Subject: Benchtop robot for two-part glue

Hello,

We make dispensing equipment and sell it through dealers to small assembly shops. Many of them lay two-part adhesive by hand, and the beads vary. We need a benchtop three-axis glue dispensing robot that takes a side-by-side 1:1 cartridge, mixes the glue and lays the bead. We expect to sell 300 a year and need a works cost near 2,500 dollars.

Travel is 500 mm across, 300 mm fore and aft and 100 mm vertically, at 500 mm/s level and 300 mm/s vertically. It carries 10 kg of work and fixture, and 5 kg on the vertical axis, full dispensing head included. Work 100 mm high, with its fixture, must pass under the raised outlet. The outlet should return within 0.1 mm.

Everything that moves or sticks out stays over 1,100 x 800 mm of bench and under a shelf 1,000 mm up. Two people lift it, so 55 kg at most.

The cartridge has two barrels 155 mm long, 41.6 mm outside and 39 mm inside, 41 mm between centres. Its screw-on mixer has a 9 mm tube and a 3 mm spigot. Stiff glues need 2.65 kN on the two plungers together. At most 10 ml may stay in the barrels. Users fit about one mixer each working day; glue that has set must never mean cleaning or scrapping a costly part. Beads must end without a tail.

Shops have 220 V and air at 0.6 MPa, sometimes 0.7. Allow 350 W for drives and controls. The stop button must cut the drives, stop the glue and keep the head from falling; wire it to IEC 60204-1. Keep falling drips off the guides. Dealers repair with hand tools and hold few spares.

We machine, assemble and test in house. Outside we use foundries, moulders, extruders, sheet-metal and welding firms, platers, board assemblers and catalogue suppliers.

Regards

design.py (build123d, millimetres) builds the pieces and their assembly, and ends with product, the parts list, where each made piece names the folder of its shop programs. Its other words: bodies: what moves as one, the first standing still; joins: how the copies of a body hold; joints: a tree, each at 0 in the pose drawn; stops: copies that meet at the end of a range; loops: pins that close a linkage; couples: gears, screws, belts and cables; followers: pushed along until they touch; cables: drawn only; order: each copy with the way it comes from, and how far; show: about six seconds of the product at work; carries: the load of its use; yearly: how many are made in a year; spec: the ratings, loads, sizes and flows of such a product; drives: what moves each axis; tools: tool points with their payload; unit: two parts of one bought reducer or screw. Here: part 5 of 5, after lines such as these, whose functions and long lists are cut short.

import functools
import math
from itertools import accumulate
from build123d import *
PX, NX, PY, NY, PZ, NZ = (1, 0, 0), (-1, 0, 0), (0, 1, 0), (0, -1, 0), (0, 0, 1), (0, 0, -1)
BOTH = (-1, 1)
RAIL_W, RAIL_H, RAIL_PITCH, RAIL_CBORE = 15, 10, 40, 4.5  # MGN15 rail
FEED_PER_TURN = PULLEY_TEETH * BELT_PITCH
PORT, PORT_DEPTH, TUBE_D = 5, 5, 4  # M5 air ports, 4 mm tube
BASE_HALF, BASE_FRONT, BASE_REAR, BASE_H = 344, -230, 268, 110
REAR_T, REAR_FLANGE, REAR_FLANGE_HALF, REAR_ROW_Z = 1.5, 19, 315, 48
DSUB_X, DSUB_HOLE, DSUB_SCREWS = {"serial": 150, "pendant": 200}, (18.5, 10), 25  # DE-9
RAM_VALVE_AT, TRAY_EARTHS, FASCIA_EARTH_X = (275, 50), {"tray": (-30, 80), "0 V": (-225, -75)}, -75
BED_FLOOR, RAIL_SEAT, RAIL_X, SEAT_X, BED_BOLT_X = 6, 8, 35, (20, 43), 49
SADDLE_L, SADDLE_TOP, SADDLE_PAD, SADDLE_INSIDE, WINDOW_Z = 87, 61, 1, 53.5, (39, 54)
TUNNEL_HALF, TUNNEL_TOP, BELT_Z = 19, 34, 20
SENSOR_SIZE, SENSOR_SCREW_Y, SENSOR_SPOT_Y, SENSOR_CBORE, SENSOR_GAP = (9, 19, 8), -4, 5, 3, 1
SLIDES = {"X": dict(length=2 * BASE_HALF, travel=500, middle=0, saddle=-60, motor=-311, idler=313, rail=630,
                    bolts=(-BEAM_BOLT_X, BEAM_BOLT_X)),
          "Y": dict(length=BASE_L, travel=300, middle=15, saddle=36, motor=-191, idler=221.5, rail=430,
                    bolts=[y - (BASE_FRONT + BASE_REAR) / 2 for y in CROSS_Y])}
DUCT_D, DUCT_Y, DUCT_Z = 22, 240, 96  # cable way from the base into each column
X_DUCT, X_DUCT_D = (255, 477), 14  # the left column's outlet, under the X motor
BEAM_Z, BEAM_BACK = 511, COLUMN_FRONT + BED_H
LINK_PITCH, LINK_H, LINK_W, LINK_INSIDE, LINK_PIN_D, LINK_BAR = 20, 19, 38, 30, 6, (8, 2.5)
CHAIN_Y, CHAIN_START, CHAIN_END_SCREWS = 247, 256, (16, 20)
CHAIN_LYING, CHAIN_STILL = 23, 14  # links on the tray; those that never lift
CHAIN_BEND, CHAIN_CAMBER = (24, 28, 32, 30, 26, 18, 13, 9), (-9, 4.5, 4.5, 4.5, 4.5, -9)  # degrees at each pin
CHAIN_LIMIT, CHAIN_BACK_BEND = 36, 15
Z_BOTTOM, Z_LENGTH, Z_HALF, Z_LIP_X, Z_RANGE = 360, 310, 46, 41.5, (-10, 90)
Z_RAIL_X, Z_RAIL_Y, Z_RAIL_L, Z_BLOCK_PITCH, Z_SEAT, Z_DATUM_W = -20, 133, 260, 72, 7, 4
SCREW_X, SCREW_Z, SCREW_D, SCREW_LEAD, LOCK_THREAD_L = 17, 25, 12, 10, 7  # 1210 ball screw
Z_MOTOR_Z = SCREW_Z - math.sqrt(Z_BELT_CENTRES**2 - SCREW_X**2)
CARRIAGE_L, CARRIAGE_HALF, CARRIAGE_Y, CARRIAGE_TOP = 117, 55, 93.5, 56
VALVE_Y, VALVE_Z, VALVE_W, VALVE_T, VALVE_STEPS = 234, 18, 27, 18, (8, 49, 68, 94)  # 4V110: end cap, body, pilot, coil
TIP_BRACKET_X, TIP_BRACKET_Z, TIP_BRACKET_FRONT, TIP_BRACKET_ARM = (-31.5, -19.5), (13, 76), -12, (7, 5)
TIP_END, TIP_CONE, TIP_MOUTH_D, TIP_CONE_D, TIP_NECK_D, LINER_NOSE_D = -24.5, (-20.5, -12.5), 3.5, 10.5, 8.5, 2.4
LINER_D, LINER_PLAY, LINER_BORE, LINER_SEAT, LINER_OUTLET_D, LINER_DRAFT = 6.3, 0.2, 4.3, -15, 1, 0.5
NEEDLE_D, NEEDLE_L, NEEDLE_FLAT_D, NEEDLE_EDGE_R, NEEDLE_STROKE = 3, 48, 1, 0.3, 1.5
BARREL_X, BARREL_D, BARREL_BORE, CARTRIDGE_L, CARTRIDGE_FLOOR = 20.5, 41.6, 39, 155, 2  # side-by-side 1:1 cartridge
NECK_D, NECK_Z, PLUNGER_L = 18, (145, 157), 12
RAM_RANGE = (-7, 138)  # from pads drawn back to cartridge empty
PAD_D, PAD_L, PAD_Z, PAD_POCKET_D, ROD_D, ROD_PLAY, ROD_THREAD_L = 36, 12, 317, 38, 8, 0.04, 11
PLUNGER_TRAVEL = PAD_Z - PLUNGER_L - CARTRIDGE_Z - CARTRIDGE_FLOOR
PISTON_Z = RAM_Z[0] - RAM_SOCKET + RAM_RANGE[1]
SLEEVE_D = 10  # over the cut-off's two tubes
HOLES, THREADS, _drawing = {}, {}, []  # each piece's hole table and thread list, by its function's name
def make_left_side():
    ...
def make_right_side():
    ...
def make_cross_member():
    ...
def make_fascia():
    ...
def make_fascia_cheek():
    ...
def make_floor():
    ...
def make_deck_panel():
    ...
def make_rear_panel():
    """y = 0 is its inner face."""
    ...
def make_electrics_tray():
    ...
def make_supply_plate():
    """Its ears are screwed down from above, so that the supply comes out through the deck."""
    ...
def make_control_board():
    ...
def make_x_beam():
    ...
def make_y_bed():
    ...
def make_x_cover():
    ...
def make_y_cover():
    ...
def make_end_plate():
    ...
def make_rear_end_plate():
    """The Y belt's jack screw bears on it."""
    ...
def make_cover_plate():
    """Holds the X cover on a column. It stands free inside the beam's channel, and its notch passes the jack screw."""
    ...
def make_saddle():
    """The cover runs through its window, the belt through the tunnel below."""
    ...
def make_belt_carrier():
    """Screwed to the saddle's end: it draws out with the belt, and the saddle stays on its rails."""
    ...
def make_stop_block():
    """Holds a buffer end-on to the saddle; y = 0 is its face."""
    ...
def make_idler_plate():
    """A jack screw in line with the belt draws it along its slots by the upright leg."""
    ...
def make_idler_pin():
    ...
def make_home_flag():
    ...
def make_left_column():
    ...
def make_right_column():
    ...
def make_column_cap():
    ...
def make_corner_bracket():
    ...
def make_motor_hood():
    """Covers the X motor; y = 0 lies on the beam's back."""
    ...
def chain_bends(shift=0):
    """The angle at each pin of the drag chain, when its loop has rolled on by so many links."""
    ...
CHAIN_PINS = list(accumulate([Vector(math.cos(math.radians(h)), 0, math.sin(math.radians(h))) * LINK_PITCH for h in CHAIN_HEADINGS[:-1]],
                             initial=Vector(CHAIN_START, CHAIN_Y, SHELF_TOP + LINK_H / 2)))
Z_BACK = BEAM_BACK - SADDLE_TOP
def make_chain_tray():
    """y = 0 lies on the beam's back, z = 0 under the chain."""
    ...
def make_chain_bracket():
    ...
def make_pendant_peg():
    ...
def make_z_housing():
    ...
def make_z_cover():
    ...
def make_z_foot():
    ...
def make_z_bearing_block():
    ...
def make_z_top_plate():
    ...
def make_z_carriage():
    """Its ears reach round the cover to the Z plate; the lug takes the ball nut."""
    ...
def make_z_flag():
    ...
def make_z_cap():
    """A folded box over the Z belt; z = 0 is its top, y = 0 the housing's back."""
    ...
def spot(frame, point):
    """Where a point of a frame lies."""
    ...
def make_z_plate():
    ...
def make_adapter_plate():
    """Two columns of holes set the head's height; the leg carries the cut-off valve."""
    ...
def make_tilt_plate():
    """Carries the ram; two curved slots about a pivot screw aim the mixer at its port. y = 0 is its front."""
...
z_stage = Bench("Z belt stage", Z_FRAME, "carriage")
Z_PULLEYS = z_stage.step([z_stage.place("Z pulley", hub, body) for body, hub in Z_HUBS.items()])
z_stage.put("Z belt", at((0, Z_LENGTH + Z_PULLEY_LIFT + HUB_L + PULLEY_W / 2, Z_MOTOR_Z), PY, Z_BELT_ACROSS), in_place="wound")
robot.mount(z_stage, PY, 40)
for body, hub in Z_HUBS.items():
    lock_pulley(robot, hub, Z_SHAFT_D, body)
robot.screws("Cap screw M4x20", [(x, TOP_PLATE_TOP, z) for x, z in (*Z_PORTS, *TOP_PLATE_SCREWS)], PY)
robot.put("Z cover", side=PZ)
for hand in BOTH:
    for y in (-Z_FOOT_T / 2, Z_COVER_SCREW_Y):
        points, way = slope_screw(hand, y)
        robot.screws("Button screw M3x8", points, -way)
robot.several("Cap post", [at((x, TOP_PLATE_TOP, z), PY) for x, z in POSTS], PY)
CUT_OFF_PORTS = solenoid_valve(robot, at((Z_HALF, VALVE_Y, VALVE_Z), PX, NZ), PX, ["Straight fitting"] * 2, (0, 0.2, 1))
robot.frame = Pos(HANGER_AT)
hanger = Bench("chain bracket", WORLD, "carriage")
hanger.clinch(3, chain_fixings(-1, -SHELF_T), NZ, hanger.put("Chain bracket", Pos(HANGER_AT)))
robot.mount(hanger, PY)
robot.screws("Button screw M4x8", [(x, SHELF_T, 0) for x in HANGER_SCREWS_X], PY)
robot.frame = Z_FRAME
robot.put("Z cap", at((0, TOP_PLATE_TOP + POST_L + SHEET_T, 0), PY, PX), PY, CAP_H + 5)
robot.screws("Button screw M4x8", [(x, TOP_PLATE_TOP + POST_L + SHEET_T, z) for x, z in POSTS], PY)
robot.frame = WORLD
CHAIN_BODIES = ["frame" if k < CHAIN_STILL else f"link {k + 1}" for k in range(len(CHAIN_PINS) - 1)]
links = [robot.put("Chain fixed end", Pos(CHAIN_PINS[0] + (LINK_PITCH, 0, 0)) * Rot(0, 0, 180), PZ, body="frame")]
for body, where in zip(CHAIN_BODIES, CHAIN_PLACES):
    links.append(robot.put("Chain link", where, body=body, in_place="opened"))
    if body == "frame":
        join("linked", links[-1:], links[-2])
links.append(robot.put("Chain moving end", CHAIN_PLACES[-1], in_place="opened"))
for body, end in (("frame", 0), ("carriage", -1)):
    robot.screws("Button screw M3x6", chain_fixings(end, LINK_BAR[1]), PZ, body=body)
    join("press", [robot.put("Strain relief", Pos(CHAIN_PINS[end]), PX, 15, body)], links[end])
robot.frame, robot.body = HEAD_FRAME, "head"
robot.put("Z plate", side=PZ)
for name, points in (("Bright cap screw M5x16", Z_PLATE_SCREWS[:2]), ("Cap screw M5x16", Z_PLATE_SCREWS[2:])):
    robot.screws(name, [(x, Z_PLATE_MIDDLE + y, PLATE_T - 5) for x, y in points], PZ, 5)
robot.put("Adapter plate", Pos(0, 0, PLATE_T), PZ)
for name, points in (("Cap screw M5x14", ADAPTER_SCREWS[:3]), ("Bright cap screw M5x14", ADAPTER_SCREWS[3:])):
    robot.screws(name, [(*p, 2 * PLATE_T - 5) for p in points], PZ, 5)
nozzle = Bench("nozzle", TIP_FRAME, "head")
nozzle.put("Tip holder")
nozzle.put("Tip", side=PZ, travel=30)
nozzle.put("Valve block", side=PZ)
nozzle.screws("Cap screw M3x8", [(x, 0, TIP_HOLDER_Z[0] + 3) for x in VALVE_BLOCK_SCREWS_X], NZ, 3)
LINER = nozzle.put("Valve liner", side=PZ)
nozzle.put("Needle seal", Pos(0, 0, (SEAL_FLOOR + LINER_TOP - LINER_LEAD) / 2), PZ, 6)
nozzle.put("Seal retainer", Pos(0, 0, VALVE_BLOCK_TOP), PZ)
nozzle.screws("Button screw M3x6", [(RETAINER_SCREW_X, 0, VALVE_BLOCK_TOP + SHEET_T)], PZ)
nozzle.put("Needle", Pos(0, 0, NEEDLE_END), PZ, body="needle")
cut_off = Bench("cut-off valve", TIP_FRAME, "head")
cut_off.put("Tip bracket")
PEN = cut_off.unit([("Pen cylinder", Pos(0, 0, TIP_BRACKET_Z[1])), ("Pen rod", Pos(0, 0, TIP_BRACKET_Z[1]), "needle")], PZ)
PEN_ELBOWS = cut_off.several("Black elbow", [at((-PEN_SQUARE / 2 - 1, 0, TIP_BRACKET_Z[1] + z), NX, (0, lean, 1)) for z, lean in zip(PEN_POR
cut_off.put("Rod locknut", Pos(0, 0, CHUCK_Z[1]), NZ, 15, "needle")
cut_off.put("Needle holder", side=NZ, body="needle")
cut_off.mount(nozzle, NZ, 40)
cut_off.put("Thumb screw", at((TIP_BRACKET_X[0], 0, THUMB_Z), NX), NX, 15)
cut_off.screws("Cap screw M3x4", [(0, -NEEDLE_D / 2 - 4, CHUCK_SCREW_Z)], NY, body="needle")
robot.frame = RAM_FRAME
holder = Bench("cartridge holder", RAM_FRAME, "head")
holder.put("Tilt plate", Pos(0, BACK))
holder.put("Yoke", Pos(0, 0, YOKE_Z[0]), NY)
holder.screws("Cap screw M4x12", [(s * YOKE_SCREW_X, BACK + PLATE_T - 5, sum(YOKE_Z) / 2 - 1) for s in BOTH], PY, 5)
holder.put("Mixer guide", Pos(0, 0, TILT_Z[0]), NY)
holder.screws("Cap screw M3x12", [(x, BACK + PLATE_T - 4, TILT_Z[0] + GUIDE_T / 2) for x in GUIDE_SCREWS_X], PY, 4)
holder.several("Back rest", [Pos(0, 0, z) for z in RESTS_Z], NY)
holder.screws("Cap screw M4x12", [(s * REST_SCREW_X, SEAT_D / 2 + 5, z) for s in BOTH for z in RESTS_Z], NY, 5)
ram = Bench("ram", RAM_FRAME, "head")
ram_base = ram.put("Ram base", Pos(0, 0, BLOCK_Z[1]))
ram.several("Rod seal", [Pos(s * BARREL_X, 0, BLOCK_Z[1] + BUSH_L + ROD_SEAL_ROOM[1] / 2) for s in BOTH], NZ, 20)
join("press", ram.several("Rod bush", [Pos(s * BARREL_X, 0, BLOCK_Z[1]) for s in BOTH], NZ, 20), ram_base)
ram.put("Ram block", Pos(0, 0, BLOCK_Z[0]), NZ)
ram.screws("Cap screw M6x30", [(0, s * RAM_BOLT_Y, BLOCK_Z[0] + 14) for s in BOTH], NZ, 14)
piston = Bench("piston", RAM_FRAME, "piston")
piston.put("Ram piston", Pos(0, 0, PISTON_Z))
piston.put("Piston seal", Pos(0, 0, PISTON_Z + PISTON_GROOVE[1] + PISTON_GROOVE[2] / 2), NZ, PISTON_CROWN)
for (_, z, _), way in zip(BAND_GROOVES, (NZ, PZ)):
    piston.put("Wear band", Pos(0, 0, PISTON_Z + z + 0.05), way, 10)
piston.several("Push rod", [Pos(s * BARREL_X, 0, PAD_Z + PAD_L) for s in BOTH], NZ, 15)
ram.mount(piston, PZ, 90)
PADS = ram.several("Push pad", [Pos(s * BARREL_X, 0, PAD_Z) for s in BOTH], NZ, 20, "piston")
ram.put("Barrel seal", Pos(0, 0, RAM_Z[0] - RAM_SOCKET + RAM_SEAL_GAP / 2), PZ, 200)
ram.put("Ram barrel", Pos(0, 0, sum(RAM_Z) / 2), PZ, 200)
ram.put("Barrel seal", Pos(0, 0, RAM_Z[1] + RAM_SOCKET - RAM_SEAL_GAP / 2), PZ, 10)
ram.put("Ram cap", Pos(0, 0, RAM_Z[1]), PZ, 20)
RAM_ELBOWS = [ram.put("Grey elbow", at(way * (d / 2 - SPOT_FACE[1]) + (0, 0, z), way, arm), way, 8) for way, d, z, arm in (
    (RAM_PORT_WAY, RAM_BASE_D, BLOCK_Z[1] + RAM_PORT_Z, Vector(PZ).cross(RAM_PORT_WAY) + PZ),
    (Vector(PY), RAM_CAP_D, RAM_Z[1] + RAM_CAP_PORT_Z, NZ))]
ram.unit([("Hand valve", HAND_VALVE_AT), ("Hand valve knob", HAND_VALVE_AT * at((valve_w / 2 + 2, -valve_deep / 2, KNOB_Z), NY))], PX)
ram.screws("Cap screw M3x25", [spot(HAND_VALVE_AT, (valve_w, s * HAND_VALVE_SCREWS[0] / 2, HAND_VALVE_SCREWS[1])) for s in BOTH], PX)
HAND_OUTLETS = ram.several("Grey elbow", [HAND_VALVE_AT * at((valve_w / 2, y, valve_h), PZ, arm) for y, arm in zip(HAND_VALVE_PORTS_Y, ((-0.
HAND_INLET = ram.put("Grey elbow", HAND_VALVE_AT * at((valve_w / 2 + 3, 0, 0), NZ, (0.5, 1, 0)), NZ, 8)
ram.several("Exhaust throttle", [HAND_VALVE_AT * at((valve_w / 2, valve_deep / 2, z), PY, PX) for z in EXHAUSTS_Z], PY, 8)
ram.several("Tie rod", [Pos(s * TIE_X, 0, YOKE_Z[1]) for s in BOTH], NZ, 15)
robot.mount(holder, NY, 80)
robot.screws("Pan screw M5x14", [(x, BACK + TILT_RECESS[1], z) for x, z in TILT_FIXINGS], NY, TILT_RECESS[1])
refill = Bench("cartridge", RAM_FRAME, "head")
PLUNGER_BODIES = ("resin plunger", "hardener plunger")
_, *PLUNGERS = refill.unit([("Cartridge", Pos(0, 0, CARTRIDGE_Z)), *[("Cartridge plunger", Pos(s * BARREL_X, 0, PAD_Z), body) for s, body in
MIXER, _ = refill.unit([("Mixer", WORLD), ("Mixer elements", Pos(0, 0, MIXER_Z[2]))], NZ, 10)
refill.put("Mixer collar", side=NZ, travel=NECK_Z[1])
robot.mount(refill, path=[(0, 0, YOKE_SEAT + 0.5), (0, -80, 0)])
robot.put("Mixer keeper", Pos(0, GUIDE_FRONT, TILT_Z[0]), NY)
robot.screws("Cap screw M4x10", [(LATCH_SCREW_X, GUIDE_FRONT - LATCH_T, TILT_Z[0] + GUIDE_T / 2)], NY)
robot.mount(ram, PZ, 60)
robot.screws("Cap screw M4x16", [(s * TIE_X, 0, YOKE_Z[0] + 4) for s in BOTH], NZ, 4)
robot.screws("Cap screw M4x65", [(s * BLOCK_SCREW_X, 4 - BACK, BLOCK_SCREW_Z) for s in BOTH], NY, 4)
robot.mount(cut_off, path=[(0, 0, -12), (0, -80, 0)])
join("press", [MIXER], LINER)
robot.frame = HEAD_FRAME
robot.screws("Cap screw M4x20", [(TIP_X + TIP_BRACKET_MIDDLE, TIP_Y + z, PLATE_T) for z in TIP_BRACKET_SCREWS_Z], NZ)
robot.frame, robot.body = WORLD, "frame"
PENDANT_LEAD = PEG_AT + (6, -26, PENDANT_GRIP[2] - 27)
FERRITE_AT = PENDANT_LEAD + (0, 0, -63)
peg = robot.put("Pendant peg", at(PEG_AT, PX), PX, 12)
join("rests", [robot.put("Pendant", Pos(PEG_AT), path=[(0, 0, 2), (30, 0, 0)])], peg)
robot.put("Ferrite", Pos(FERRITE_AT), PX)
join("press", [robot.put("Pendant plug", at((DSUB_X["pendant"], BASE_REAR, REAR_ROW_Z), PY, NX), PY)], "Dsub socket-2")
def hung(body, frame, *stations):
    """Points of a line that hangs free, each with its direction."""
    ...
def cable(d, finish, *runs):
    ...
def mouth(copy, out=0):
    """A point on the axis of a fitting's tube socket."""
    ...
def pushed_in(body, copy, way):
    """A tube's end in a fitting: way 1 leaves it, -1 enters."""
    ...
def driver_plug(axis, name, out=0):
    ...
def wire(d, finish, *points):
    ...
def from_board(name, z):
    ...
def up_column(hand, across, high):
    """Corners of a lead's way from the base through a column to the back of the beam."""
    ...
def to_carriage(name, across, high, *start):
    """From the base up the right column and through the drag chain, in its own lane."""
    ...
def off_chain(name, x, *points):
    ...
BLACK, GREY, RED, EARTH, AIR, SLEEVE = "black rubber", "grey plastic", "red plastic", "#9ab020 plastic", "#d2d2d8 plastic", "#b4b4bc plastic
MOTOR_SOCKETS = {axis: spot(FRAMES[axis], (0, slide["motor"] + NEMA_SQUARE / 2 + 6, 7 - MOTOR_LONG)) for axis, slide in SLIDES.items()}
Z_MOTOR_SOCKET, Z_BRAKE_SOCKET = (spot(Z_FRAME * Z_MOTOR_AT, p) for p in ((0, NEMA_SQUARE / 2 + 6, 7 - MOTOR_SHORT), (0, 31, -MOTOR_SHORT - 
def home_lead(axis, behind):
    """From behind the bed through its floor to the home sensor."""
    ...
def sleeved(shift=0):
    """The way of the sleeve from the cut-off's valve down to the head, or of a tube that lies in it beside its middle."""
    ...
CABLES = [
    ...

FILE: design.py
    wire(3, BLACK, *from_board("ram valve", 46), (250, -60, 46), (250, 20, 46), (232, 45, 46), (232, 165, 36), (RAM_VALVE_AT[0], 165, 33),
         (RAM_VALVE_AT[0], RAM_VALVE_AT[1] + VALVE_STEPS[3], 33)),
    # Y and X: motor and home sensor
    wire(6, BLACK, driver_plug("Y", "motor"), driver_plug("Y", "motor", 24), (-45, 60, 74), (-45, -65, 74), MOTOR_SOCKETS["Y"] + (0, 25, 0), MOTOR_SOCKETS["Y"]),
    wire(2.5, BLACK, *from_board("Y home", 100), *home_lead("Y", 22)),
    wire(6, BLACK, driver_plug("X", "motor"), driver_plug("X", "motor", 24), (-175, 66, 74), (-230, 190, 90), *up_column(-1, 4, 0)[:2],
         (-361, DUCT_Y + 4, 300), (-361, X_DUCT[0] + 2.5, 400), (-361, X_DUCT[0] + 2.5, X_DUCT[1]), (-310, X_DUCT[0] + 2.5, X_DUCT[1]),
         (-250, MOTOR_SOCKETS["X"].Y, 468), (-250, MOTOR_SOCKETS["X"].Y, BEAM_Z), MOTOR_SOCKETS["X"]),
    wire(2.5, BLACK, *from_board("X home", 77), (70, 190, 77), (-240, 222, 104), *up_column(-1, -4, 0)[:2], (-361, DUCT_Y - 4, 300), (-361, X_DUCT[0] - 3.5, 400),
         (-361, X_DUCT[0] - 3.5, X_DUCT[1]), (home_lead("X", 0)[0].X, X_DUCT[0] - 3.5, X_DUCT[1]), *home_lead("X", 28)),
    # through the chain: Z motor, brake, Z home sensor and cut-off valve
    cable(6, BLACK, to_carriage("motor", -5.5, 0, driver_plug("Z", "motor"), driver_plug("Z", "motor", 24), (175, 66, 78), (245, 120, 90), (245, DUCT_Y - 5.5, DUCT_Z)),
          off_chain("motor", 0, (0, CHAIN_Y - 11, Z_MOTOR_SOCKET.Z), (0, Z_MOTOR_SOCKET.Y, Z_MOTOR_SOCKET.Z), Z_MOTOR_SOCKET)),
    cable(3, BLACK, to_carriage("brake", -1, 5.5, *from_board("brake", 76), (232, 0, 76), (232, 60, 76), (232, DUCT_Y - 1, DUCT_Z + 5.5)),
          off_chain("brake", -10, (-10, CHAIN_Y - 5.5, Z_BRAKE_SOCKET.Z), (-10, Z_BRAKE_SOCKET.Y, Z_BRAKE_SOCKET.Z), Z_BRAKE_SOCKET)),
    cable(3, BLACK, to_carriage("home", -1, -5.5, *from_board("Z home", 66), (226, -75, 66), (226, 60, 66), (226, DUCT_Y - 1, DUCT_Z - 5.5)),
          off_chain("home", -17, (-17, CHAIN_Y - 1.5, 638), (-108, 232, 638), (-122, 180, 598), (-112, 144, 585),
                    *[spot(Z_FRAME * Z_SENSOR_AT, (0, -SENSOR_SIZE[1] / 2 - out, SENSOR_SIZE[2] / 2)) for out in (12, 0)])),
    cable(3, BLACK, to_carriage("coil", 1, 0, *from_board("cut-off", 71), (246, -20, 71), (238, 60, 71), (238, DUCT_Y + 1, DUCT_Z)),
          off_chain("coil", -3, (-3, 200, 676), (-3, Z_BACK - VALVE_Z + VALVE_W / 2 - 2.5, 676))),
    # air to the valves, and on to the pen cylinder and the ram
    cable(TUBE_D, AIR, to_carriage("valve air", 5.5, 3.5, mouth(AIR_OUTLETS[1], -8), mouth(AIR_OUTLETS[1], 50), (215, 205, 108), (215, DUCT_Y + 5.5, DUCT_Z + 3.5)),
          off_chain("valve air", 7, (7, CHAIN_Y + 7, 626), mouth(CUT_OFF_PORTS["inlet"], 13) + (0, 35, 0), mouth(CUT_OFF_PORTS["inlet"], 13), mouth(CUT_OFF_PORTS["inlet"], -8))),
    wire(TUBE_D, AIR, mouth(AIR_OUTLETS[0], -8), mouth(AIR_OUTLETS[0], 60), mouth(RAM_VALVE_PORTS["inlet"], 50), mouth(RAM_VALVE_PORTS["inlet"], -8)),
    wire(TUBE_D, AIR, mouth(RAM_VALVE_PORTS["coil on"], -8), mouth(RAM_VALVE_PORTS["coil on"], 40), mouth(DOSING_IN, 45), mouth(DOSING_IN, -8)),
    cable(TUBE_D, AIR, to_carriage("ram air", 5.5, -3.5, mouth(DOSING_OUT, -8), mouth(DOSING_OUT, 65), (264, 0, 61),
                                   (206, 60, 61), (206, DUCT_Y + 5.5, DUCT_Z - 3.5)),
          off_chain("ram air", 7, (7, CHAIN_Y + 12, 604), (8, 175, 590), (9, 118, 590), (9, 112, 560)),
          hung("head", WORLD, ((40, 104, 415), (1, 0, -0.4)), ((135, 80, 432), (1, -0.3, 0.3))), pushed_in("head", HAND_INLET, -1)),
    # at rest the air stands on top of the pen cylinder's piston, and holds the needle shut
    *[cable(TUBE_D, AIR, pushed_in("carriage", outlet, 1), sleeved(shift), *between, pushed_in("head", inlet, -1))
      for outlet, inlet, shift, between in ((CUT_OFF_PORTS["at rest"], PEN_ELBOWS[1], -2.3, []),
                                            (CUT_OFF_PORTS["coil on"], PEN_ELBOWS[0], 2.3, [hung("head", WORLD, ((-38, 30, 365), (-0.5, 0, -1)))]))],
    cable(SLEEVE_D, SLEEVE, sleeved()),
    cable(TUBE_D, AIR, pushed_in("head", HAND_OUTLETS[0], 1), hung("head", RAM_FRAME, ((25, -56, 390), NX)), pushed_in("head", RAM_ELBOWS[0], -1)),
    cable(TUBE_D, AIR, pushed_in("head", HAND_OUTLETS[1], 1),
          hung("head", RAM_FRAME, ((64, -29, 392), (-1, -0.6, 0.25)), ((0, -52, 408), (-1, 0, 0.27)), ((-51, 0, 430), (0, 1, 0.4)), ((-13, 52, 500), (0.5, 0.2, 1))),
          pushed_in("head", RAM_ELBOWS[1], -1)),
    # pendant, with slack behind the base to reach the front
    wire(5, BLACK, PENDANT_LEAD, FERRITE_AT + (0, 0, -35), (393, 215, 90), (393, 290, 30), (330, 385, 3), (-150, 385, 3), (-150, 335, 3), (110, 345, 3),
         (DSUB_X["pendant"], 345, REAR_ROW_Z), (DSUB_X["pendant"], BASE_REAR + 38, REAR_ROW_Z)),
]

if __name__ == "__main__":
    assembly = Compound(children=[
        PLACES["Left side"][0] * make_left_side(),  # Left side-1
        *[place * make_cross_member() for place in PLACES["Cross member"]],  # Cross member
        *[place * make_dowel() for place in PLACES["Dowel"]],  # Dowel
        PLACES["Right side"][0] * make_right_side(),  # Right side-1
        *[place * make_slot_nut() for place in PLACES["Slot nut"]],  # Slot nut
        *[place * make_lock_washer() for place in PLACES["Lock washer"]],  # Lock washer
        *[place * make_earth_lug() for place in PLACES["Earth lug"]],  # Earth lug
        PLACES["Fascia"][0] * make_fascia(),  # Fascia-1
        *[place * make_push_button() for place in PLACES["Push button"]],  # Push button
        *[place * make_green_lens() for place in PLACES["Green lens"]],  # Green lens
        *[place * make_button_nut() for place in PLACES["Button nut"]],  # Button nut
        PLACES["Red lens"][0] * make_red_lens(),  # Red lens-1

        PLACES["Stop switch"][0] * make_stop_switch(),  # Stop switch-1
        PLACES["Stop mushroom"][0] * make_stop_mushroom(),  # Stop mushroom-1
        PLACES["Mains switch"][0] * make_mains_switch(),  # Mains switch-1
        PLACES["Mains rocker"][0] * make_mains_rocker(),  # Mains rocker-1
        PLACES["Switch boot"][0] * make_switch_boot(),  # Switch boot-1
        *[place * make_fascia_cheek() for place in PLACES["Fascia cheek"]],  # Fascia cheek
        PLACES["Y bed"][0] * make_y_bed(),  # Y bed-1
        *[place * make_y_rail() for place in PLACES["Y rail"]],  # Y rail
        *[place * make_guide_block() for place in PLACES["Guide block"]],  # Guide block
        *[place * make_slide_motor() for place in PLACES["Slide motor"]],  # Slide motor
        *[place * make_slide_rotor() for place in PLACES["Slide rotor"]],  # Slide rotor
        *[place * make_pulley() for place in PLACES["Pulley"]],  # Pulley
        *[place * make_set_screw() for place in PLACES["Set screw"]],  # Set screw
        *[place * make_idler_plate() for place in PLACES["Idler plate"]],  # Idler plate
        *[place * make_idler_pin() for place in PLACES["Idler pin"]],  # Idler pin
        *[place * make_idler() for place in PLACES["Idler"]],  # Idler
        *[place * make_bearing_685_inner() for place in PLACES["Bearing 685 inner"]],  # Bearing 685 inner
        *[place * make_bearing_685_outer() for place in PLACES["Bearing 685 outer"]],  # Bearing 685 outer
        *[place * make_idler_spacer() for place in PLACES["Idler spacer"]],  # Idler spacer
        *[place * make_idler_clip() for place in PLACES["Idler clip"]],  # Idler clip
        *[place * make_sensor_grommet() for place in PLACES["Sensor grommet"]],  # Sensor grommet
        *[place * make_home_sensor() for place in PLACES["Home sensor"]],  # Home sensor
        *[place * make_belt_carrier() for place in PLACES["Belt carrier"]],  # Belt carrier
        *[place * make_belt_clamp() for place in PLACES["Belt clamp"]],  # Belt clamp
        PLACES["Y belt"][0] * make_y_belt(),  # Y belt-1
        *[place * make_saddle() for place in PLACES["Saddle"]],  # Saddle
        *[place * make_home_flag() for place in PLACES["Home flag"]],  # Home flag
        *[place * make_stop_block() for place in PLACES["Stop block"]],  # Stop block
        *[place * make_buffer() for place in PLACES["Buffer"]],  # Buffer
        PLACES["Rear end plate"][0] * make_rear_end_plate(),  # Rear end plate-1
        PLACES["Y cover"][0] * make_y_cover(),  # Y cover-1
        PLACES["End plate"][0] * make_end_plate(),  # End plate-1
        PLACES["Rear panel"][0] * make_rear_panel(),  # Rear panel-1
        *[place * make_clinch_nut_m4() for place in PLACES["Clinch nut M4"]],  # Clinch nut M4
        *[place * make_earth_stud() for place in PLACES["Earth stud"]],  # Earth stud
        *[place * make_nut_m4() for place in PLACES["Nut M4"]],  # Nut M4
        PLACES["Mains inlet"][0] * make_mains_inlet(),  # Mains inlet-1
        *[place * make_nut_m3() for place in PLACES["Nut M3"]],  # Nut M3
        PLACES["Inlet boot"][0] * make_inlet_boot(),  # Inlet boot-1
        PLACES["Fan"][0] * make_fan(),  # Fan-1
        *[place * make_dsub_socket() for place in PLACES["Dsub socket"]],  # Dsub socket
        PLACES["Filter regulator"][0] * make_filter_regulator(),  # Filter regulator-1
        *[place * make_straight_fitting() for place in PLACES["Straight fitting"]],  # Straight fitting
        PLACES["Electrics tray"][0] * make_electrics_tray(),  # Electrics tray-1
        *[place * make_board_standoff() for place in PLACES["Board standoff"]],  # Board standoff
        *[place * make_clinch_nut_m3() for place in PLACES["Clinch nut M3"]],  # Clinch nut M3
        PLACES["Supply plate"][0] * make_supply_plate(),  # Supply plate-1
        PLACES["Power supply"][0] * make_power_supply(),  # Power supply-1
        *[place * make_stepper_driver() for place in PLACES["Stepper driver"]],  # Stepper driver
        PLACES["Power relay"][0] * make_power_relay(),  # Power relay-1
        PLACES["Terminal strip"][0] * make_terminal_strip(),  # Terminal strip-1
        PLACES["Control board"][0] * make_control_board(),  # Control board-1
        *[place * make_solenoid_valve() for place in PLACES["Solenoid valve"]],  # Solenoid valve
        *[place * make_valve_coil() for place in PLACES["Valve coil"]],  # Valve coil
        *[place * make_valve_end_cap() for place in PLACES["Valve end cap"]],  # Valve end cap
        *[place * make_valve_override() for place in PLACES["Valve override"]],  # Valve override
        PLACES["Port plug"][0] * make_port_plug(),  # Port plug-1
        PLACES["Throttle elbow"][0] * make_throttle_elbow(),  # Throttle elbow-1
        *[place * make_black_elbow() for place in PLACES["Black elbow"]],  # Black elbow
        PLACES["Floor"][0] * make_floor(),  # Floor-1
        *[place * make_tray_standoff() for place in PLACES["Tray standoff"]],  # Tray standoff
        *[place * make_cable_clip() for place in PLACES["Cable clip"]],  # Cable clip
        *[place * make_foot() for place in PLACES["Foot"]],  # Foot
        PLACES["Ram regulator"][0] * make_ram_regulator(),  # Ram regulator-1
        PLACES["X beam"][0] * make_x_beam(),  # X beam-1
        *[place * make_x_rail() for place in PLACES["X rail"]],  # X rail
        PLACES["X belt"][0] * make_x_belt(),  # X belt-1
        PLACES["Left column"][0] * make_left_column(),  # Left column-1
        *[place * make_duct_grommet() for place in PLACES["Duct grommet"]],  # Duct grommet
        PLACES["Motor grommet"][0] * make_motor_grommet(),  # Motor grommet-1
        PLACES["Right column"][0] * make_right_column(),  # Right column-1
        PLACES["Column grommet"][0] * make_column_grommet(),  # Column grommet-1
        *[place * make_corner_bracket() for place in PLACES["Corner bracket"]],  # Corner bracket
        *[place * make_column_cap() for place in PLACES["Column cap"]],  # Column cap
        PLACES["X cover"][0] * make_x_cover(),  # X cover-1
        *[place * make_cover_plate() for place in PLACES["Cover plate"]],  # Cover plate
        PLACES["Motor hood"][0] * make_motor_hood(),  # Motor hood-1
        PLACES["Chain tray"][0] * make_chain_tray(),  # Chain tray-1
        *[place * make_deck_panel() for place in PLACES["Deck panel"]],  # Deck panel
        PLACES["Z housing"][0] * make_z_housing(),  # Z housing-1
        PLACES["Z rail"][0] * make_z_rail(),  # Z rail-1
        PLACES["Z carriage"][0] * make_z_carriage(),  # Z carriage-1
        PLACES["Ball nut"][0] * make_ball_nut(),  # Ball nut-1
        PLACES["Ball screw"][0] * make_ball_screw(),  # Ball screw-1
        PLACES["Z flag"][0] * make_z_flag(),  # Z flag-1
        PLACES["Z bearing block"][0] * make_z_bearing_block(),  # Z bearing block-1
        *[place * make_z_buffer() for place in PLACES["Z buffer"]],  # Z buffer
        *[place * make_bearing_608_inner() for place in PLACES["Bearing 608 inner"]],  # Bearing 608 inner
        *[place * make_bearing_608_outer() for place in PLACES["Bearing 608 outer"]],  # Bearing 608 outer
        PLACES["Bearing locknut"][0] * make_bearing_locknut(),  # Bearing locknut-1
        PLACES["Z foot"][0] * make_z_foot(),  # Z foot-1
        PLACES["Z top plate"][0] * make_z_top_plate(),  # Z top plate-1
        PLACES["Z motor"][0] * make_z_motor(),  # Z motor-1
        PLACES["Z rotor"][0] * make_z_rotor(),  # Z rotor-1
        PLACES["Z brake"][0] * make_z_brake(),  # Z brake-1
        *[place * make_washer() for place in PLACES["Washer"]],  # Washer
        *[place * make_z_pulley() for place in PLACES["Z pulley"]],  # Z pulley
        PLACES["Z belt"][0] * make_z_belt(),  # Z belt-1
        PLACES["Z cover"][0] * make_z_cover(),  # Z cover-1
        *[place * make_cap_post() for place in PLACES["Cap post"]],  # Cap post
        PLACES["Chain bracket"][0] * make_chain_bracket(),  # Chain bracket-1
        PLACES["Z cap"][0] * make_z_cap(),  # Z cap-1
        PLACES["Chain fixed end"][0] * make_chain_fixed_end(),  # Chain fixed end-1
        *[place * make_chain_link() for place in PLACES["Chain link"]],  # Chain link
        PLACES["Chain moving end"][0] * make_chain_moving_end(),  # Chain moving end-1
        *[place * make_strain_relief() for place in PLACES["Strain relief"]],  # Strain relief
        PLACES["Z plate"][0] * make_z_plate(),  # Z plate-1
        PLACES["Adapter plate"][0] * make_adapter_plate(),  # Adapter plate-1
        PLACES["Tip holder"][0] * make_tip_holder(),  # Tip holder-1
        PLACES["Tip"][0] * make_tip(),  # Tip-1
        PLACES["Valve block"][0] * make_valve_block(),  # Valve block-1
        PLACES["Valve liner"][0] * make_valve_liner(),  # Valve liner-1
        PLACES["Needle seal"][0] * make_needle_seal(),  # Needle seal-1
        PLACES["Seal retainer"][0] * make_seal_retainer(),  # Seal retainer-1
        PLACES["Tip bracket"][0] * make_tip_bracket(),  # Tip bracket-1
        PLACES["Pen cylinder"][0] * make_pen_cylinder(),  # Pen cylinder-1
        PLACES["Pen rod"][0] * make_pen_rod(),  # Pen rod-1
        PLACES["Rod locknut"][0] * make_rod_locknut(),  # Rod locknut-1
        PLACES["Needle holder"][0] * make_needle_holder(),  # Needle holder-1
        PLACES["Needle"][0] * make_needle(),  # Needle-1
        PLACES["Thumb screw"][0] * make_thumb_screw(),  # Thumb screw-1
        PLACES["Tilt plate"][0] * make_tilt_plate(),  # Tilt plate-1

        PLACES["Yoke"][0] * make_yoke(),  # Yoke-1
        PLACES["Mixer guide"][0] * make_mixer_guide(),  # Mixer guide-1
        *[place * make_back_rest() for place in PLACES["Back rest"]],  # Back rest
        PLACES["Ram base"][0] * make_ram_base(),  # Ram base-1
        *[place * make_rod_seal() for place in PLACES["Rod seal"]],  # Rod seal
        *[place * make_rod_bush() for place in PLACES["Rod bush"]],  # Rod bush
        PLACES["Ram block"][0] * make_ram_block(),  # Ram block-1
        PLACES["Ram piston"][0] * make_ram_piston(),  # Ram piston-1
        PLACES["Piston seal"][0] * make_piston_seal(),  # Piston seal-1
        *[place * make_wear_band() for place in PLACES["Wear band"]],  # Wear band
        *[place * make_push_rod() for place in PLACES["Push rod"]],  # Push rod
        *[place * make_push_pad() for place in PLACES["Push pad"]],  # Push pad
        *[place * make_barrel_seal() for place in PLACES["Barrel seal"]],  # Barrel seal
        PLACES["Ram barrel"][0] * make_ram_barrel(),  # Ram barrel-1
        PLACES["Ram cap"][0] * make_ram_cap(),  # Ram cap-1
        *[place * make_grey_elbow() for place in PLACES["Grey elbow"]],  # Grey elbow
        PLACES["Hand valve"][0] * make_hand_valve(),  # Hand valve-1
        PLACES["Hand valve knob"][0] * make_hand_valve_knob(),  # Hand valve knob-1
        *[place * make_exhaust_throttle() for place in PLACES["Exhaust throttle"]],  # Exhaust throttle
        *[place * make_tie_rod() for place in PLACES["Tie rod"]],  # Tie rod
        PLACES["Cartridge"][0] * make_cartridge(),  # Cartridge-1
        *[place * make_cartridge_plunger() for place in PLACES["Cartridge plunger"]],  # Cartridge plunger
        PLACES["Mixer"][0] * make_mixer(),  # Mixer-1
        PLACES["Mixer elements"][0] * make_mixer_elements(),  # Mixer elements-1
        PLACES["Mixer collar"][0] * make_mixer_collar(),  # Mixer collar-1
        PLACES["Mixer keeper"][0] * make_mixer_keeper(),  # Mixer keeper-1
        PLACES["Pendant peg"][0] * make_pendant_peg(),  # Pendant peg-1
        PLACES["Pendant"][0] * make_pendant(),  # Pendant-1
        PLACES["Ferrite"][0] * make_ferrite(),  # Ferrite-1
        PLACES["Pendant plug"][0] * make_pendant_plug(),  # Pendant plug-1
        *[place * make_screw("ISO7380", 6, 12) for place in PLACES["Black button screw M6x12"]],  # Black button screw M6x12
        *[place * make_screw("ISO4762", 5, 14) for place in PLACES["Bright cap screw M5x14"]],  # Bright cap screw M5x14
        *[place * make_screw("ISO4762", 5, 16) for place in PLACES["Bright cap screw M5x16"]],  # Bright cap screw M5x16
        *[place * make_screw("ISO7380", 3, 6) for place in PLACES["Button screw M3x6"]],  # Button screw M3x6
        *[place * make_screw("ISO7380", 3, 8) for place in PLACES["Button screw M3x8"]],  # Button screw M3x8
        *[place * make_screw("ISO7380", 3, 10) for place in PLACES["Button screw M3x10"]],  # Button screw M3x10
        *[place * make_screw("ISO7380", 4, 6) for place in PLACES["Button screw M4x6"]],  # Button screw M4x6
        *[place * make_screw("ISO7380", 4, 8) for place in PLACES["Button screw M4x8"]],  # Button screw M4x8
        *[place * make_screw("ISO7380", 4, 10) for place in PLACES["Button screw M4x10"]],  # Button screw M4x10
        *[place * make_screw("ISO7380", 4, 20) for place in PLACES["Button screw M4x20"]],  # Button screw M4x20
        *[place * make_screw("ISO7380", 5, 12) for place in PLACES["Button screw M5x12"]],  # Button screw M5x12
        *[place * make_screw("ISO7380", 5, 16) for place in PLACES["Button screw M5x16"]],  # Button screw M5x16
        *[place * make_screw("ISO7380", 6, 16) for place in PLACES["Button screw M6x16"]],  # Button screw M6x16
        *[place * make_screw("ISO4762", 3, 4) for place in PLACES["Cap screw M3x4"]],  # Cap screw M3x4
        *[place * make_screw("ISO4762", 3, 8) for place in PLACES["Cap screw M3x8"]],  # Cap screw M3x8
        *[place * make_screw("ISO4762", 3, 10) for place in PLACES["Cap screw M3x10"]],  # Cap screw M3x10
        *[place * make_screw("ISO4762", 3, 12) for place in PLACES["Cap screw M3x12"]],  # Cap screw M3x12
        *[place * make_screw("ISO4762", 3, 16) for place in PLACES["Cap screw M3x16"]],  # Cap screw M3x16
        *[place * make_screw("ISO4762", 3, 25) for place in PLACES["Cap screw M3x25"]],  # Cap screw M3x25
        *[place * make_screw("ISO4762", 4, 8) for place in PLACES["Cap screw M4x8"]],  # Cap screw M4x8
        *[place * make_screw("ISO4762", 4, 10) for place in PLACES["Cap screw M4x10"]],  # Cap screw M4x10
        *[place * make_screw("ISO4762", 4, 12) for place in PLACES["Cap screw M4x12"]],  # Cap screw M4x12
        *[place * make_screw("ISO4762", 4, 14) for place in PLACES["Cap screw M4x14"]],  # Cap screw M4x14
        *[place * make_screw("ISO4762", 4, 16) for place in PLACES["Cap screw M4x16"]],  # Cap screw M4x16
        *[place * make_screw("ISO4762", 4, 20) for place in PLACES["Cap screw M4x20"]],  # Cap screw M4x20
        *[place * make_screw("ISO4762", 4, 25) for place in PLACES["Cap screw M4x25"]],  # Cap screw M4x25
        *[place * make_screw("ISO4762", 4, 65) for place in PLACES["Cap screw M4x65"]],  # Cap screw M4x65
        *[place * make_screw("ISO4762", 5, 14) for place in PLACES["Cap screw M5x14"]],  # Cap screw M5x14
        *[place * make_screw("ISO4762", 5, 16) for place in PLACES["Cap screw M5x16"]],  # Cap screw M5x16
        *[place * make_screw("ISO4762", 6, 12) for place in PLACES["Cap screw M6x12"]],  # Cap screw M6x12
        *[place * make_screw("ISO4762", 6, 25) for place in PLACES["Cap screw M6x25"]],  # Cap screw M6x25
        *[place * make_screw("ISO4762", 6, 30) for place in PLACES["Cap screw M6x30"]],  # Cap screw M6x30
        *[place * make_screw("ISO7045", 5, 14) for place in PLACES["Pan screw M5x14"]],  # Pan screw M5x14
    ])

# ---------------------------------------------------------------- Product

PROFILE, PLATE, SHEET, STAINLESS = "aluminium 6063-T6", "aluminium 6061-T6", "aluminium 5052-H32", "stainless steel 304"
MADE = [(PROFILE, "aluminium", ("Left side", "Right side", "Fascia", "X beam", "Y bed", "X cover", "Y cover", "Saddle", "Left column", "Right column",
                                "Corner bracket", "Z housing", "Z cover")),
        (PLATE, "aluminium", ("Cross member", "Z foot", "Z bearing block", "Z top plate", "Z carriage", "Z plate", "Adapter plate", "Tilt plate", "Ram block",
                              "Yoke", "Mixer guide", "Ram base", "Ram barrel", "Ram cap", "Ram piston", "Push pad", "Tip bracket", "Valve block", "Stop block",
                              "Back rest")),
        (PLATE, "#55565a aluminium", ("Tip holder",)),
        (SHEET, "aluminium", ("Fascia cheek", "Column cap", "Mixer keeper", "Motor hood")),
        (SHEET, "#9c9ea3 aluminium", ("Deck panel",)),
        (STAINLESS, "stainless steel", ("End plate", "Rear end plate", "Cover plate", "Z cap", "Seal retainer")),
        ("galvanised steel DX51D", "zinc steel", ("Floor", "Rear panel", "Electrics tray", "Supply plate", "Chain tray", "Chain bracket", "Home flag", "Z flag")),
        ("structural steel S355", "zinc steel", ("Idler plate", "Belt carrier")),
        ("alloy steel 42CrMo4", "blackened steel", ("Idler pin", "Pendant peg")),
        ("steel C45", "chrome", ("Tie rod",)),
        ("stainless steel 303", "stainless steel", ("Push rod", "Tip", "Needle holder")),
        ("PP", "#c4c2c4 plastic", ("Valve liner",)),
        ("acetal (POM)", "white plastic", ("Needle",)),
        ("phosphor bronze", "bronze", ("Rod bush",)),
        ("FR4", "green plastic", ("Control board",))]

# What is bought: for each unit its pieces as (name, material, finish, grams)
BOUGHT = {
    "stepper motor NEMA 23, 76 long, 2 N m, 3 A, 48 V, shaft 8 with two flats": [("Slide motor", "steel", "black paint", 800), ("Slide rotor", "steel", "steel", 250)],
    "stepper motor NEMA 23, 56 long, 1.2 N m, 4.2 A, 1.2 mH, 48 V, tapped flange, with power-off brake 0.5 N m 24 V 5 W": [
        ("Z motor", "steel", "black paint", 530), ("Z rotor", "steel", "steel", 170), ("Z brake", "steel", "black paint", 250)],
    "timing pulley HTD 3M, 20 teeth, bore 8": [("Pulley", "aluminium", "aluminium", 15)],
    "timing pulley HTD 3M, 20 teeth, bore 6.35": [("Z pulley", "aluminium", "aluminium", 15)],
    "toothed idler HTD 3M, 20 teeth, bored for 685": [("Idler", "aluminium", "aluminium", 9)],
    "spacer sleeve 5.1 x 6.9 x 8": [("Idler spacer", "steel", "steel", 1)],
    "timing belt HTD 3M, 15 x 1308, cut from the roll": [("X belt", "rubber", "black rubber", 50)],
    "timing belt HTD 3M, 15 x 885, cut from the roll": [("Y belt", "rubber", "black rubber", 34)],
    "timing belt HTD 3M, 15 x 177": [("Z belt", "rubber", "black rubber", 7)],
    "toothed clamp plate HTD 3M, 15 wide": [("Belt clamp", "aluminium", "aluminium", 10)],
    "linear guide rail MGN15 x 630": [("X rail", "steel", "steel", 665)],
    "linear guide rail MGN15 x 430": [("Y rail", "steel", "steel", 455)],
    "linear guide rail MGN15 x 260": [("Z rail", "steel", "steel", 275)],
    "linear guide block MGN15C": [("Guide block", "steel", "steel", 59)],
    "ball screw 1210 x 350, machined ends, with flanged nut SFS1210": [("Ball screw", "steel", "steel", 270), ("Ball nut", "steel", "steel", 160)],
    "polyurethane buffer 10 x 15 with M4 stud": [("Buffer", "TPU", "black rubber", 3)],
    "polyurethane buffer 10 x 25 with M4 stud": [("Z buffer", "TPU", "black rubber", 4)],
    "rubber foot 24 x 10 with M6 stud": [("Foot", "rubber", "black rubber", 12)],
    "inductive proximity sensor, flat, NPN, 24 V 0.3 W": [("Home sensor", "PBT-GF30", "#2a5a9a plastic", 8)],
    "drag chain 14 x 30, pitch 20, with end links": [("Chain link", "PA6", "black plastic", 5), ("Chain fixed end", "PA6", "black plastic", 6),
                                                     ("Chain moving end", "PA6", "black plastic", 6)],
    "solenoid valve 5/2 4V110-M5, 24 V 2.5 W": [("Solenoid valve", "aluminium", "aluminium", 60), ("Valve coil", "PBT-GF30", "black plastic", 55),
                                               ("Valve end cap", "PBT-GF30", "black plastic", 5), ("Valve override", "PA6", "#b0283c plastic", 0.1)],
    "push-in fitting M5 for 4 mm tube": [("Straight fitting", "brass", "#2b3a9c plastic", 4)],
    "push-in swivel elbow M5 for 4 mm tube, black": [("Black elbow", "brass", "black plastic", 5)],
    "push-in swivel elbow M5 for 4 mm tube, grey": [("Grey elbow", "brass", "#b9b9bb plastic", 5)],
    "speed controller, swivel elbow M5 for 4 mm tube": [("Throttle elbow", "brass", "black plastic", 8)],
    "exhaust restrictor M5 with silencer, orifice 0.6": [("Exhaust throttle", "brass", "brass", 3)],
    "pneumatic pen cylinder, bore 10, stroke 5, double acting": [("Pen cylinder", "stainless steel", "stainless steel", 20), ("Pen rod", "steel", "steel", 6)],
    "knurled thumb screw M5 with shoulder 6 x 4.5": [("Thumb screw", "steel", "black plastic", 8)],
    "push-pull hand valve 5/2, M5, with detent": [("Hand valve", "aluminium", "dark grey paint", 65), ("Hand valve knob", "bakelite", "black plastic", 6)],
    "side-by-side cartridge 1:1, filled": [("Cartridge", "PP", "#cfcfc8 plastic", 430), ("Cartridge plunger", "PP", "white plastic", 8)],
    "static mixer 6.4 x 16 elements": [("Mixer", "PP", "#c4c2c4 plastic", 5), ("Mixer elements", "PP", "white plastic", 1)],
    "retaining nut for static mixer": [("Mixer collar", "PP", "#d4d6d6 plastic", 4)],
    "PTFE guide band 1.5 x 5": [("Wear band", "PTFE", "brown plastic", 4)],
    "teach pendant with display and keypad, 5 V 1 W": [("Pendant", "ABS", "#232426 plastic", 480)],
    "ferrite sleeve 11 x 30": [("Ferrite", "ferrite", "black plastic", 12)],
    "D-sub plug DE-9 with hood": [("Pendant plug", "ABS", "black plastic", 18)],
    "D-sub panel socket DE-9": [("Dsub socket", "steel", "zinc steel", 8)],
    "push button 16 mm, 1 NO, 24 V 3 A": [("Push button", "PA6", "black plastic", 8), ("Green lens", "PC", "#0f9a48 plastic", 1), ("Red lens", "PC", "#7a1620 plastic", 1)],
    "emergency stop switch 16 mm, latching, 1 NC, 24 V 3 A": [("Stop switch", "PA6", "black plastic", 10), ("Stop mushroom", "PC", "#d42a22 plastic", 5)],
    "panel nut M16x1": [("Button nut", "brass", "chrome", 4)],
    "rocker switch KCD4, two-pole, 250 V 16 A": [("Mains switch", "PA6", "black plastic", 14), ("Mains rocker", "PC", "#a3141e plastic", 2)],
    "enclosed power supply 220 V 350 W, two outputs: 48 V 6 A and 24 V 2.5 A": [("Power supply", "aluminium", "aluminium", 760)],
    "stepper driver DM556, 48 V, 5.6 A peak": [("Stepper driver", "aluminium", "black paint", 230)],
    "power relay, coil 24 V 2 W, contacts 25 A at 60 V DC": [("Power relay", "PBT-GF30", "black plastic", 90)],
    "barrier terminal strip, 8 poles, 20 A, with two jumper bars": [("Terminal strip", "PBT-GF30", "black plastic", 45)],
    "mains inlet IEC C14 with fuse T4A, 250 V": [("Mains inlet", "PA6", "black plastic", 22)],
    "fan 60 x 15, 24 V 2 W": [("Fan", "PBT-GF30", "black plastic", 35)],
    "filter regulator with gauge, M5 ports, 0.7 MPa": [("Filter regulator", "aluminium", "dark grey paint", 130)],
    "precision regulator with gauge, back-flow check and locked upper limit, M5 ports, 0.02 to 0.54 MPa": [("Ram regulator", "aluminium", "dark grey paint", 120)],
    "insulating boot for rocker switch KCD4": [("Switch boot", "rubber", "black rubber", 10)],
    "insulating boot for inlet IEC C14": [("Inlet boot", "rubber", "black rubber", 15)],
    "screw-down clip for two 6 mm cables": [("Cable clip", "PA6", "white plastic", 1)],
    "sleeve grommet 22 x 29": [("Duct grommet", "rubber", "black rubber", 3)],
    "sleeve grommet 22 x 5": [("Column grommet", "rubber", "black rubber", 1)],
    "sleeve grommet 14 x 5": [("Motor grommet", "rubber", "black rubber", 0.3)],
    "sleeve grommet 9 x 6": [("Sensor grommet", "rubber", "black rubber", 0.2)],
    "strain relief insert for drag chain": [("Strain relief", "rubber", "black rubber", 3)],
    "toothed lock washer DIN 6798 A 4.3": [("Lock washer", "steel", "zinc steel", 0.1)],
    "blanking plug M5 with gasket": [("Port plug", "brass", "chrome", 1.5)],
    "ring terminal M4": [("Earth lug", "copper", "tin", 1)],
    "T-slot nut M6, slot 8, self-holding": [("Slot nut", "steel", "zinc steel", 8)],
    "hexagon spacer M4 x 25, male-female": [("Cap post", "brass", "brass", 9)],
}
SPRUNG_OPEN = {"Wear band": {"flexible": True}}  # a thin split strip, wrapped into its groove
STANDARD = {"Bearing 608 inner": "BEARING 608", "Bearing 608 outer": "BEARING 608", "Bearing 685 inner": "BEARING 685", "Bearing 685 outer": "BEARING 685",
            "Piston seal": "ORING 80x3", "Barrel seal": "ORING 85x2", "Rod seal": "ORING 8x2", "Set screw": "ISO4026 M4x5", "Nut M4": "ISO4032 M4",
            "Bearing locknut": "ISO4035 M8x1", "Idler clip": "DIN6799 4", "Tray standoff": "STANDOFF M4x10", "Board standoff": "STANDOFF M3x8",
            "Clinch nut M3": "CLINCH M3", "Clinch nut M4": "CLINCH M4", "Nut M3": "ISO4032 M3", "Rod locknut": "ISO4035 M4",
            "Needle seal": "ORING 3x1.5", "Earth stud": "STUD M4x12", "Dowel": "ISO2338 5x12", "Washer": "ISO7089 M4"}


def folder(name):
    return name.lower().replace(" ", "_")

def threads(name):
    listed = THREADS.get(f"make_{folder(name)}")
    return {"threads": listed} if listed else {}


def joint(name, kind, on, moves, frame, point, axis, **more):
    return {"name": name, "type": kind, "on": on, "moves": moves, "at": tuple(spot(frame, point)), "axis": heading(frame, axis), **more}


RANGES = {axis: [slide["middle"] + s * slide["travel"] / 2 - slide["saddle"] for s in BOTH] for axis, slide in SLIDES.items()}
BELT_AXES = (("X", "carriage", X_PARTS), ("Y", "table", Y_PARTS))
CHAIN_HINGES = range(CHAIN_STILL, len(CHAIN_BODIES))
CHAIN_ROLLING = range(CHAIN_STILL, CHAIN_LYING + len(CHAIN_BEND))


def traverse(start, end, seconds):
    way = 1 if end > start else -1
    return [{"move": {"X": 2 * LINK_PITCH * shift, **{f"chain {k + 1}": chain_bends(shift)[k] - chain_bends()[k] for k in CHAIN_ROLLING}},
             "seconds": seconds, "steady": True} for shift in range(start + way, end + way, way)]


product = {
    "name": "Benchtop three-axis glue dispensing robot",
    "yearly": 300,
    "pieces": {
        **{name: {"folder": folder(name), "material": material, "finish": finish, **threads(name)} for material, finish, names in MADE for name in names},
        **{name: {"bought": unit, "material": material, "finish": finish, "grams": grams, **threads(name), **SPRUNG_OPEN.get(name, {})}
           for unit, parts in BOUGHT.items() for name, material, finish, grams in parts},
        **{name: {"bought": unit} for name, unit in STANDARD.items()},
        **{name: {"bought": f"{SCREW_KINDS[kind][0]} {size}", "finish": SCREW_KINDS[kind][1]}
           for name in PLACES for kind, _, size in [name.rpartition(" ")] if kind in SCREW_KINDS},
    },
    "bodies": BODIES,
    # Threadlocker holds the set screws, the ball screw's locknut, push rods, pads, buffers, the pen cylinder and all screws that travel,
    # but for those that a change of mixer and liner undoes; these count as plain threads
    "joins": JOINS,
    "joints": [
        *[joint(axis, "slide", "frame", body, FRAMES[axis], (0, SLIDES[axis]["saddle"], RAIL_SEAT + RAIL_H), PY, range=RANGES[axis]) for axis, body, _ in BELT_AXES],
        joint("Z", "slide", "carriage", "head", Z_FRAME, (Z_RAIL_X, CARRIAGE_Y, Z_SEAT + RAIL_H), PY, range=Z_RANGE),
        joint("ram", "slide", "head", "piston", RAM_FRAME, (0, 0, PISTON_Z), NZ, range=RAM_RANGE),
        *[joint(body, "slide", "head", body, RAM_FRAME, (s * BARREL_X, 0, PAD_Z), NZ, range=(RAM_RANGE[0], PLUNGER_TRAVEL), holds_by="load")
          for s, body in zip(BOTH, PLUNGER_BODIES)],
        joint("cut-off", "slide", "head", "needle", TIP_FRAME, (0, 0, TIP_BRACKET_Z[1]), NZ, range=(0, NEEDLE_STROKE)),
        *[joint(f"{axis} {name}", "hinge", "frame", f"{axis} {body}", FRAMES[axis], (0, SLIDES[axis][name], z), PZ)
          for axis in SLIDES for name, body, z in (("motor", "rotor", 0), ("idler", "idler", BELT_Z))],
        joint("Z screw", "hinge", "carriage", "Z screw", Z_FRAME, (SCREW_X, Z_LENGTH - BEARING_W, SCREW_Z), PY),
        joint("Z motor", "hinge", "carriage", "Z rotor", Z_FRAME, (0, Z_LENGTH, Z_MOTOR_Z), PY),
        *[joint(f"chain {k + 1}", "hinge", CHAIN_BODIES[k - 1], CHAIN_BODIES[k], WORLD, CHAIN_PINS[k], PY, limp=True,
                range=(-CHAIN_BACK_BEND * (k not in CHAIN_ROLLING) - chain_bends()[k], CHAIN_LIMIT - chain_bends()[k])) for k in CHAIN_HINGES],
    ],
    "loops": [{"between": [CHAIN_BODIES[-1], "carriage"], "at": tuple(CHAIN_PINS[-1]), "axis": PY}],
    # The pads push the plungers on against the glue; when the ram draws back, the plungers stay by their lips' friction
    "followers": [{"joint": body, "between": [plunger, pad], "toward": -1} for body, plunger, pad in zip(PLUNGER_BODIES, PLUNGERS, PADS)],
    "stops": [
        *[{"joint": axis, "at": end, "between": [parts["saddle"], buffer]} for axis, _, parts in BELT_AXES for end, buffer in zip(RANGES[axis], parts["buffers"])],
        *[{"joint": "Z", "at": end, "between": ["Z carriage-1", buffer]} for end, buffer in zip(Z_RANGE, (Z_LOW_BUFFER, Z_TOP_BUFFER))],
        {"joint": "ram", "at": RAM_RANGE[0], "between": [PADS[0], "Ram block-1"]},
        {"joint": "ram", "at": RAM_RANGE[1], "between": ["Ram piston-1", "Ram base-1"]},
        {"joint": "cut-off", "at": 0, "between": PEN[::-1]},
        {"joint": "cut-off", "at": NEEDLE_STROKE, "between": ["Needle-1", LINER]},
    ],
    "couples": [
        *[couple for axis, _, parts in BELT_AXES for couple in (
            {"follows": f"{axis} motor", "drive": axis, "ratio": 360 / FEED_PER_TURN, "between": [parts["pulley"], parts["clamp"]], "belt": parts["belt"]},
            {"follows": f"{axis} idler", "drive": f"{axis} motor", "between": [parts["idler"], parts["pulley"]], "belt": parts["belt"]})],
        {"follows": "Z screw", "drive": "Z", "ratio": -360 / SCREW_LEAD, "between": ["Ball screw-1", "Ball nut-1"], "unit": True},
        {"follows": "Z motor", "drive": "Z screw", "between": Z_PULLEYS, "belt": "Z belt-1"},
    ],
    # X, Y: 1 N m running and 2 N m holding on a pitch radius of 9.55. Z: 0.3 and 1.2 N m on a lead of 10 at 90%; at 1800 rpm its back EMF
    # is 38 V of the 48. Cut-off: air at 0.6 and 0.7 MPa. Ram: the push that stiff glues need, and the push at its regulator's limit of
    # 0.54 MPa; the hand valve's exhaust throttles set its speed.
    "drives": [
        *[{"joint": axis, "by": parts["motor"], "rated": 105, "peak": 209, "speed": 500} for axis, _, parts in BELT_AXES],
        {"joint": "Z", "by": Z_MOTOR, "rated": 170, "peak": 680, "speed": 300, "brake": True},
        {"joint": "ram", "by": ["Ram barrel-1", "Ram piston-1"], "rated": 2650, "peak": 3060, "speed": 8},
        {"joint": "cut-off", "by": PEN, "rated": 47, "peak": 55, "speed": 100},
    ],
    "tools": [{"on": "Tip-1", "at": tuple(spot(TIP_FRAME, (0, 0, TIP_END))), "payload_kg": 5},
              {"on": Y_PARTS["saddle"], "at": tuple(spot(FRAMES["Y"], (0, SLIDES["Y"]["saddle"], SADDLE_TOP))), "payload_kg": 10}],
    "carries": [{"on": [Y_PARTS["saddle"]], "newtons": 100}, {"on": ["Z plate-1"], "newtons": 50}],
    # Rails
    #   220 V, 2 A      inlet with T4A fuse, two-pole rocker, power supply; earth on a stud of its own on the rear panel, and from four
    #                   more studs to supply, frame, tray and fascia. 0 V is earthed, so that all the rest is protected extra-low voltage
    #   48 V, 6 A       power supply through the relay (25 A) to the three drivers; its coil runs through the stop switch, so that the stop cuts the drives
    #   24 V, 2.5 A     power supply to the terminal strip, and on to the control board (fuse 2 A)
    #   5 V, 1 A        converter on the control board: processor, step and direction lines, pendant
    # Loads and inputs
    #   X, Y motors 3 A and Z motor 4 A a phase: a DM556 each (5.6 A peak), 4 x 0.75 mm2; step and direction from plugs "X drive" to "Z drive"
    #   Z brake 0.2 A, ram valve 0.1 A, cut-off valve 0.1 A: outputs of the board, fed through the stop switch; at a stop the brake
    #       falls in, the ram is vented and the needle shuts. The ram valve is on whenever the machine is ready, so that the hand valve
    #       has air for a cartridge change; the needle alone starts and ends a bead
    #   fan 0.1 A: plug "fan"; home sensors: plugs "X home" to "Z home"; buttons: plugs "start left", "start right", "reset", "stop"
    "cables": CABLES,
    "order": robot.steps,
    "show": [
        {"move": {"cut-off": NEEDLE_STROKE, "Z": 70, "Y": -140}, "seconds": 0.8},
        {"move": {"Z": -8, "Y": -35}, "seconds": 0.8},
        {"move": {"cut-off": 0}, "seconds": 0.2},
        {"move": {"Y": 20, "ram": 4}, "seconds": 0.7},
        *traverse(0, 2, 0.35),
        {"move": {"Y": -35, "ram": 8}, "seconds": 0.7},
        *traverse(2, 0, 0.35),
        {"move": {"cut-off": NEEDLE_STROKE}, "seconds": 0.2},
        {"move": {"Z": 85, "Y": 120}, "seconds": 0.7},
        *traverse(0, 7, 0.15),
        {"move": {"Y": -155}, "seconds": 0.8},
    ],
    "spec": {
        "grams": 45000,
        "volts": 220, "watts": 350,
        "loads": [{"in": "Ram barrel-1", "bar": 7}],
        "flows": [{"of": "glue", "bar": 11, "in": tuple(spot(RAM_FRAME, (0, 0, NECK_Z[0] - 2))), "out": tuple(spot(TIP_FRAME, (0, 0, TIP_END + 1))),
                   "open": {"cut-off": 0}, "shut": {"cut-off": NEEDLE_STROKE}, "bore": LINER_OUTLET_D}],
    },
}
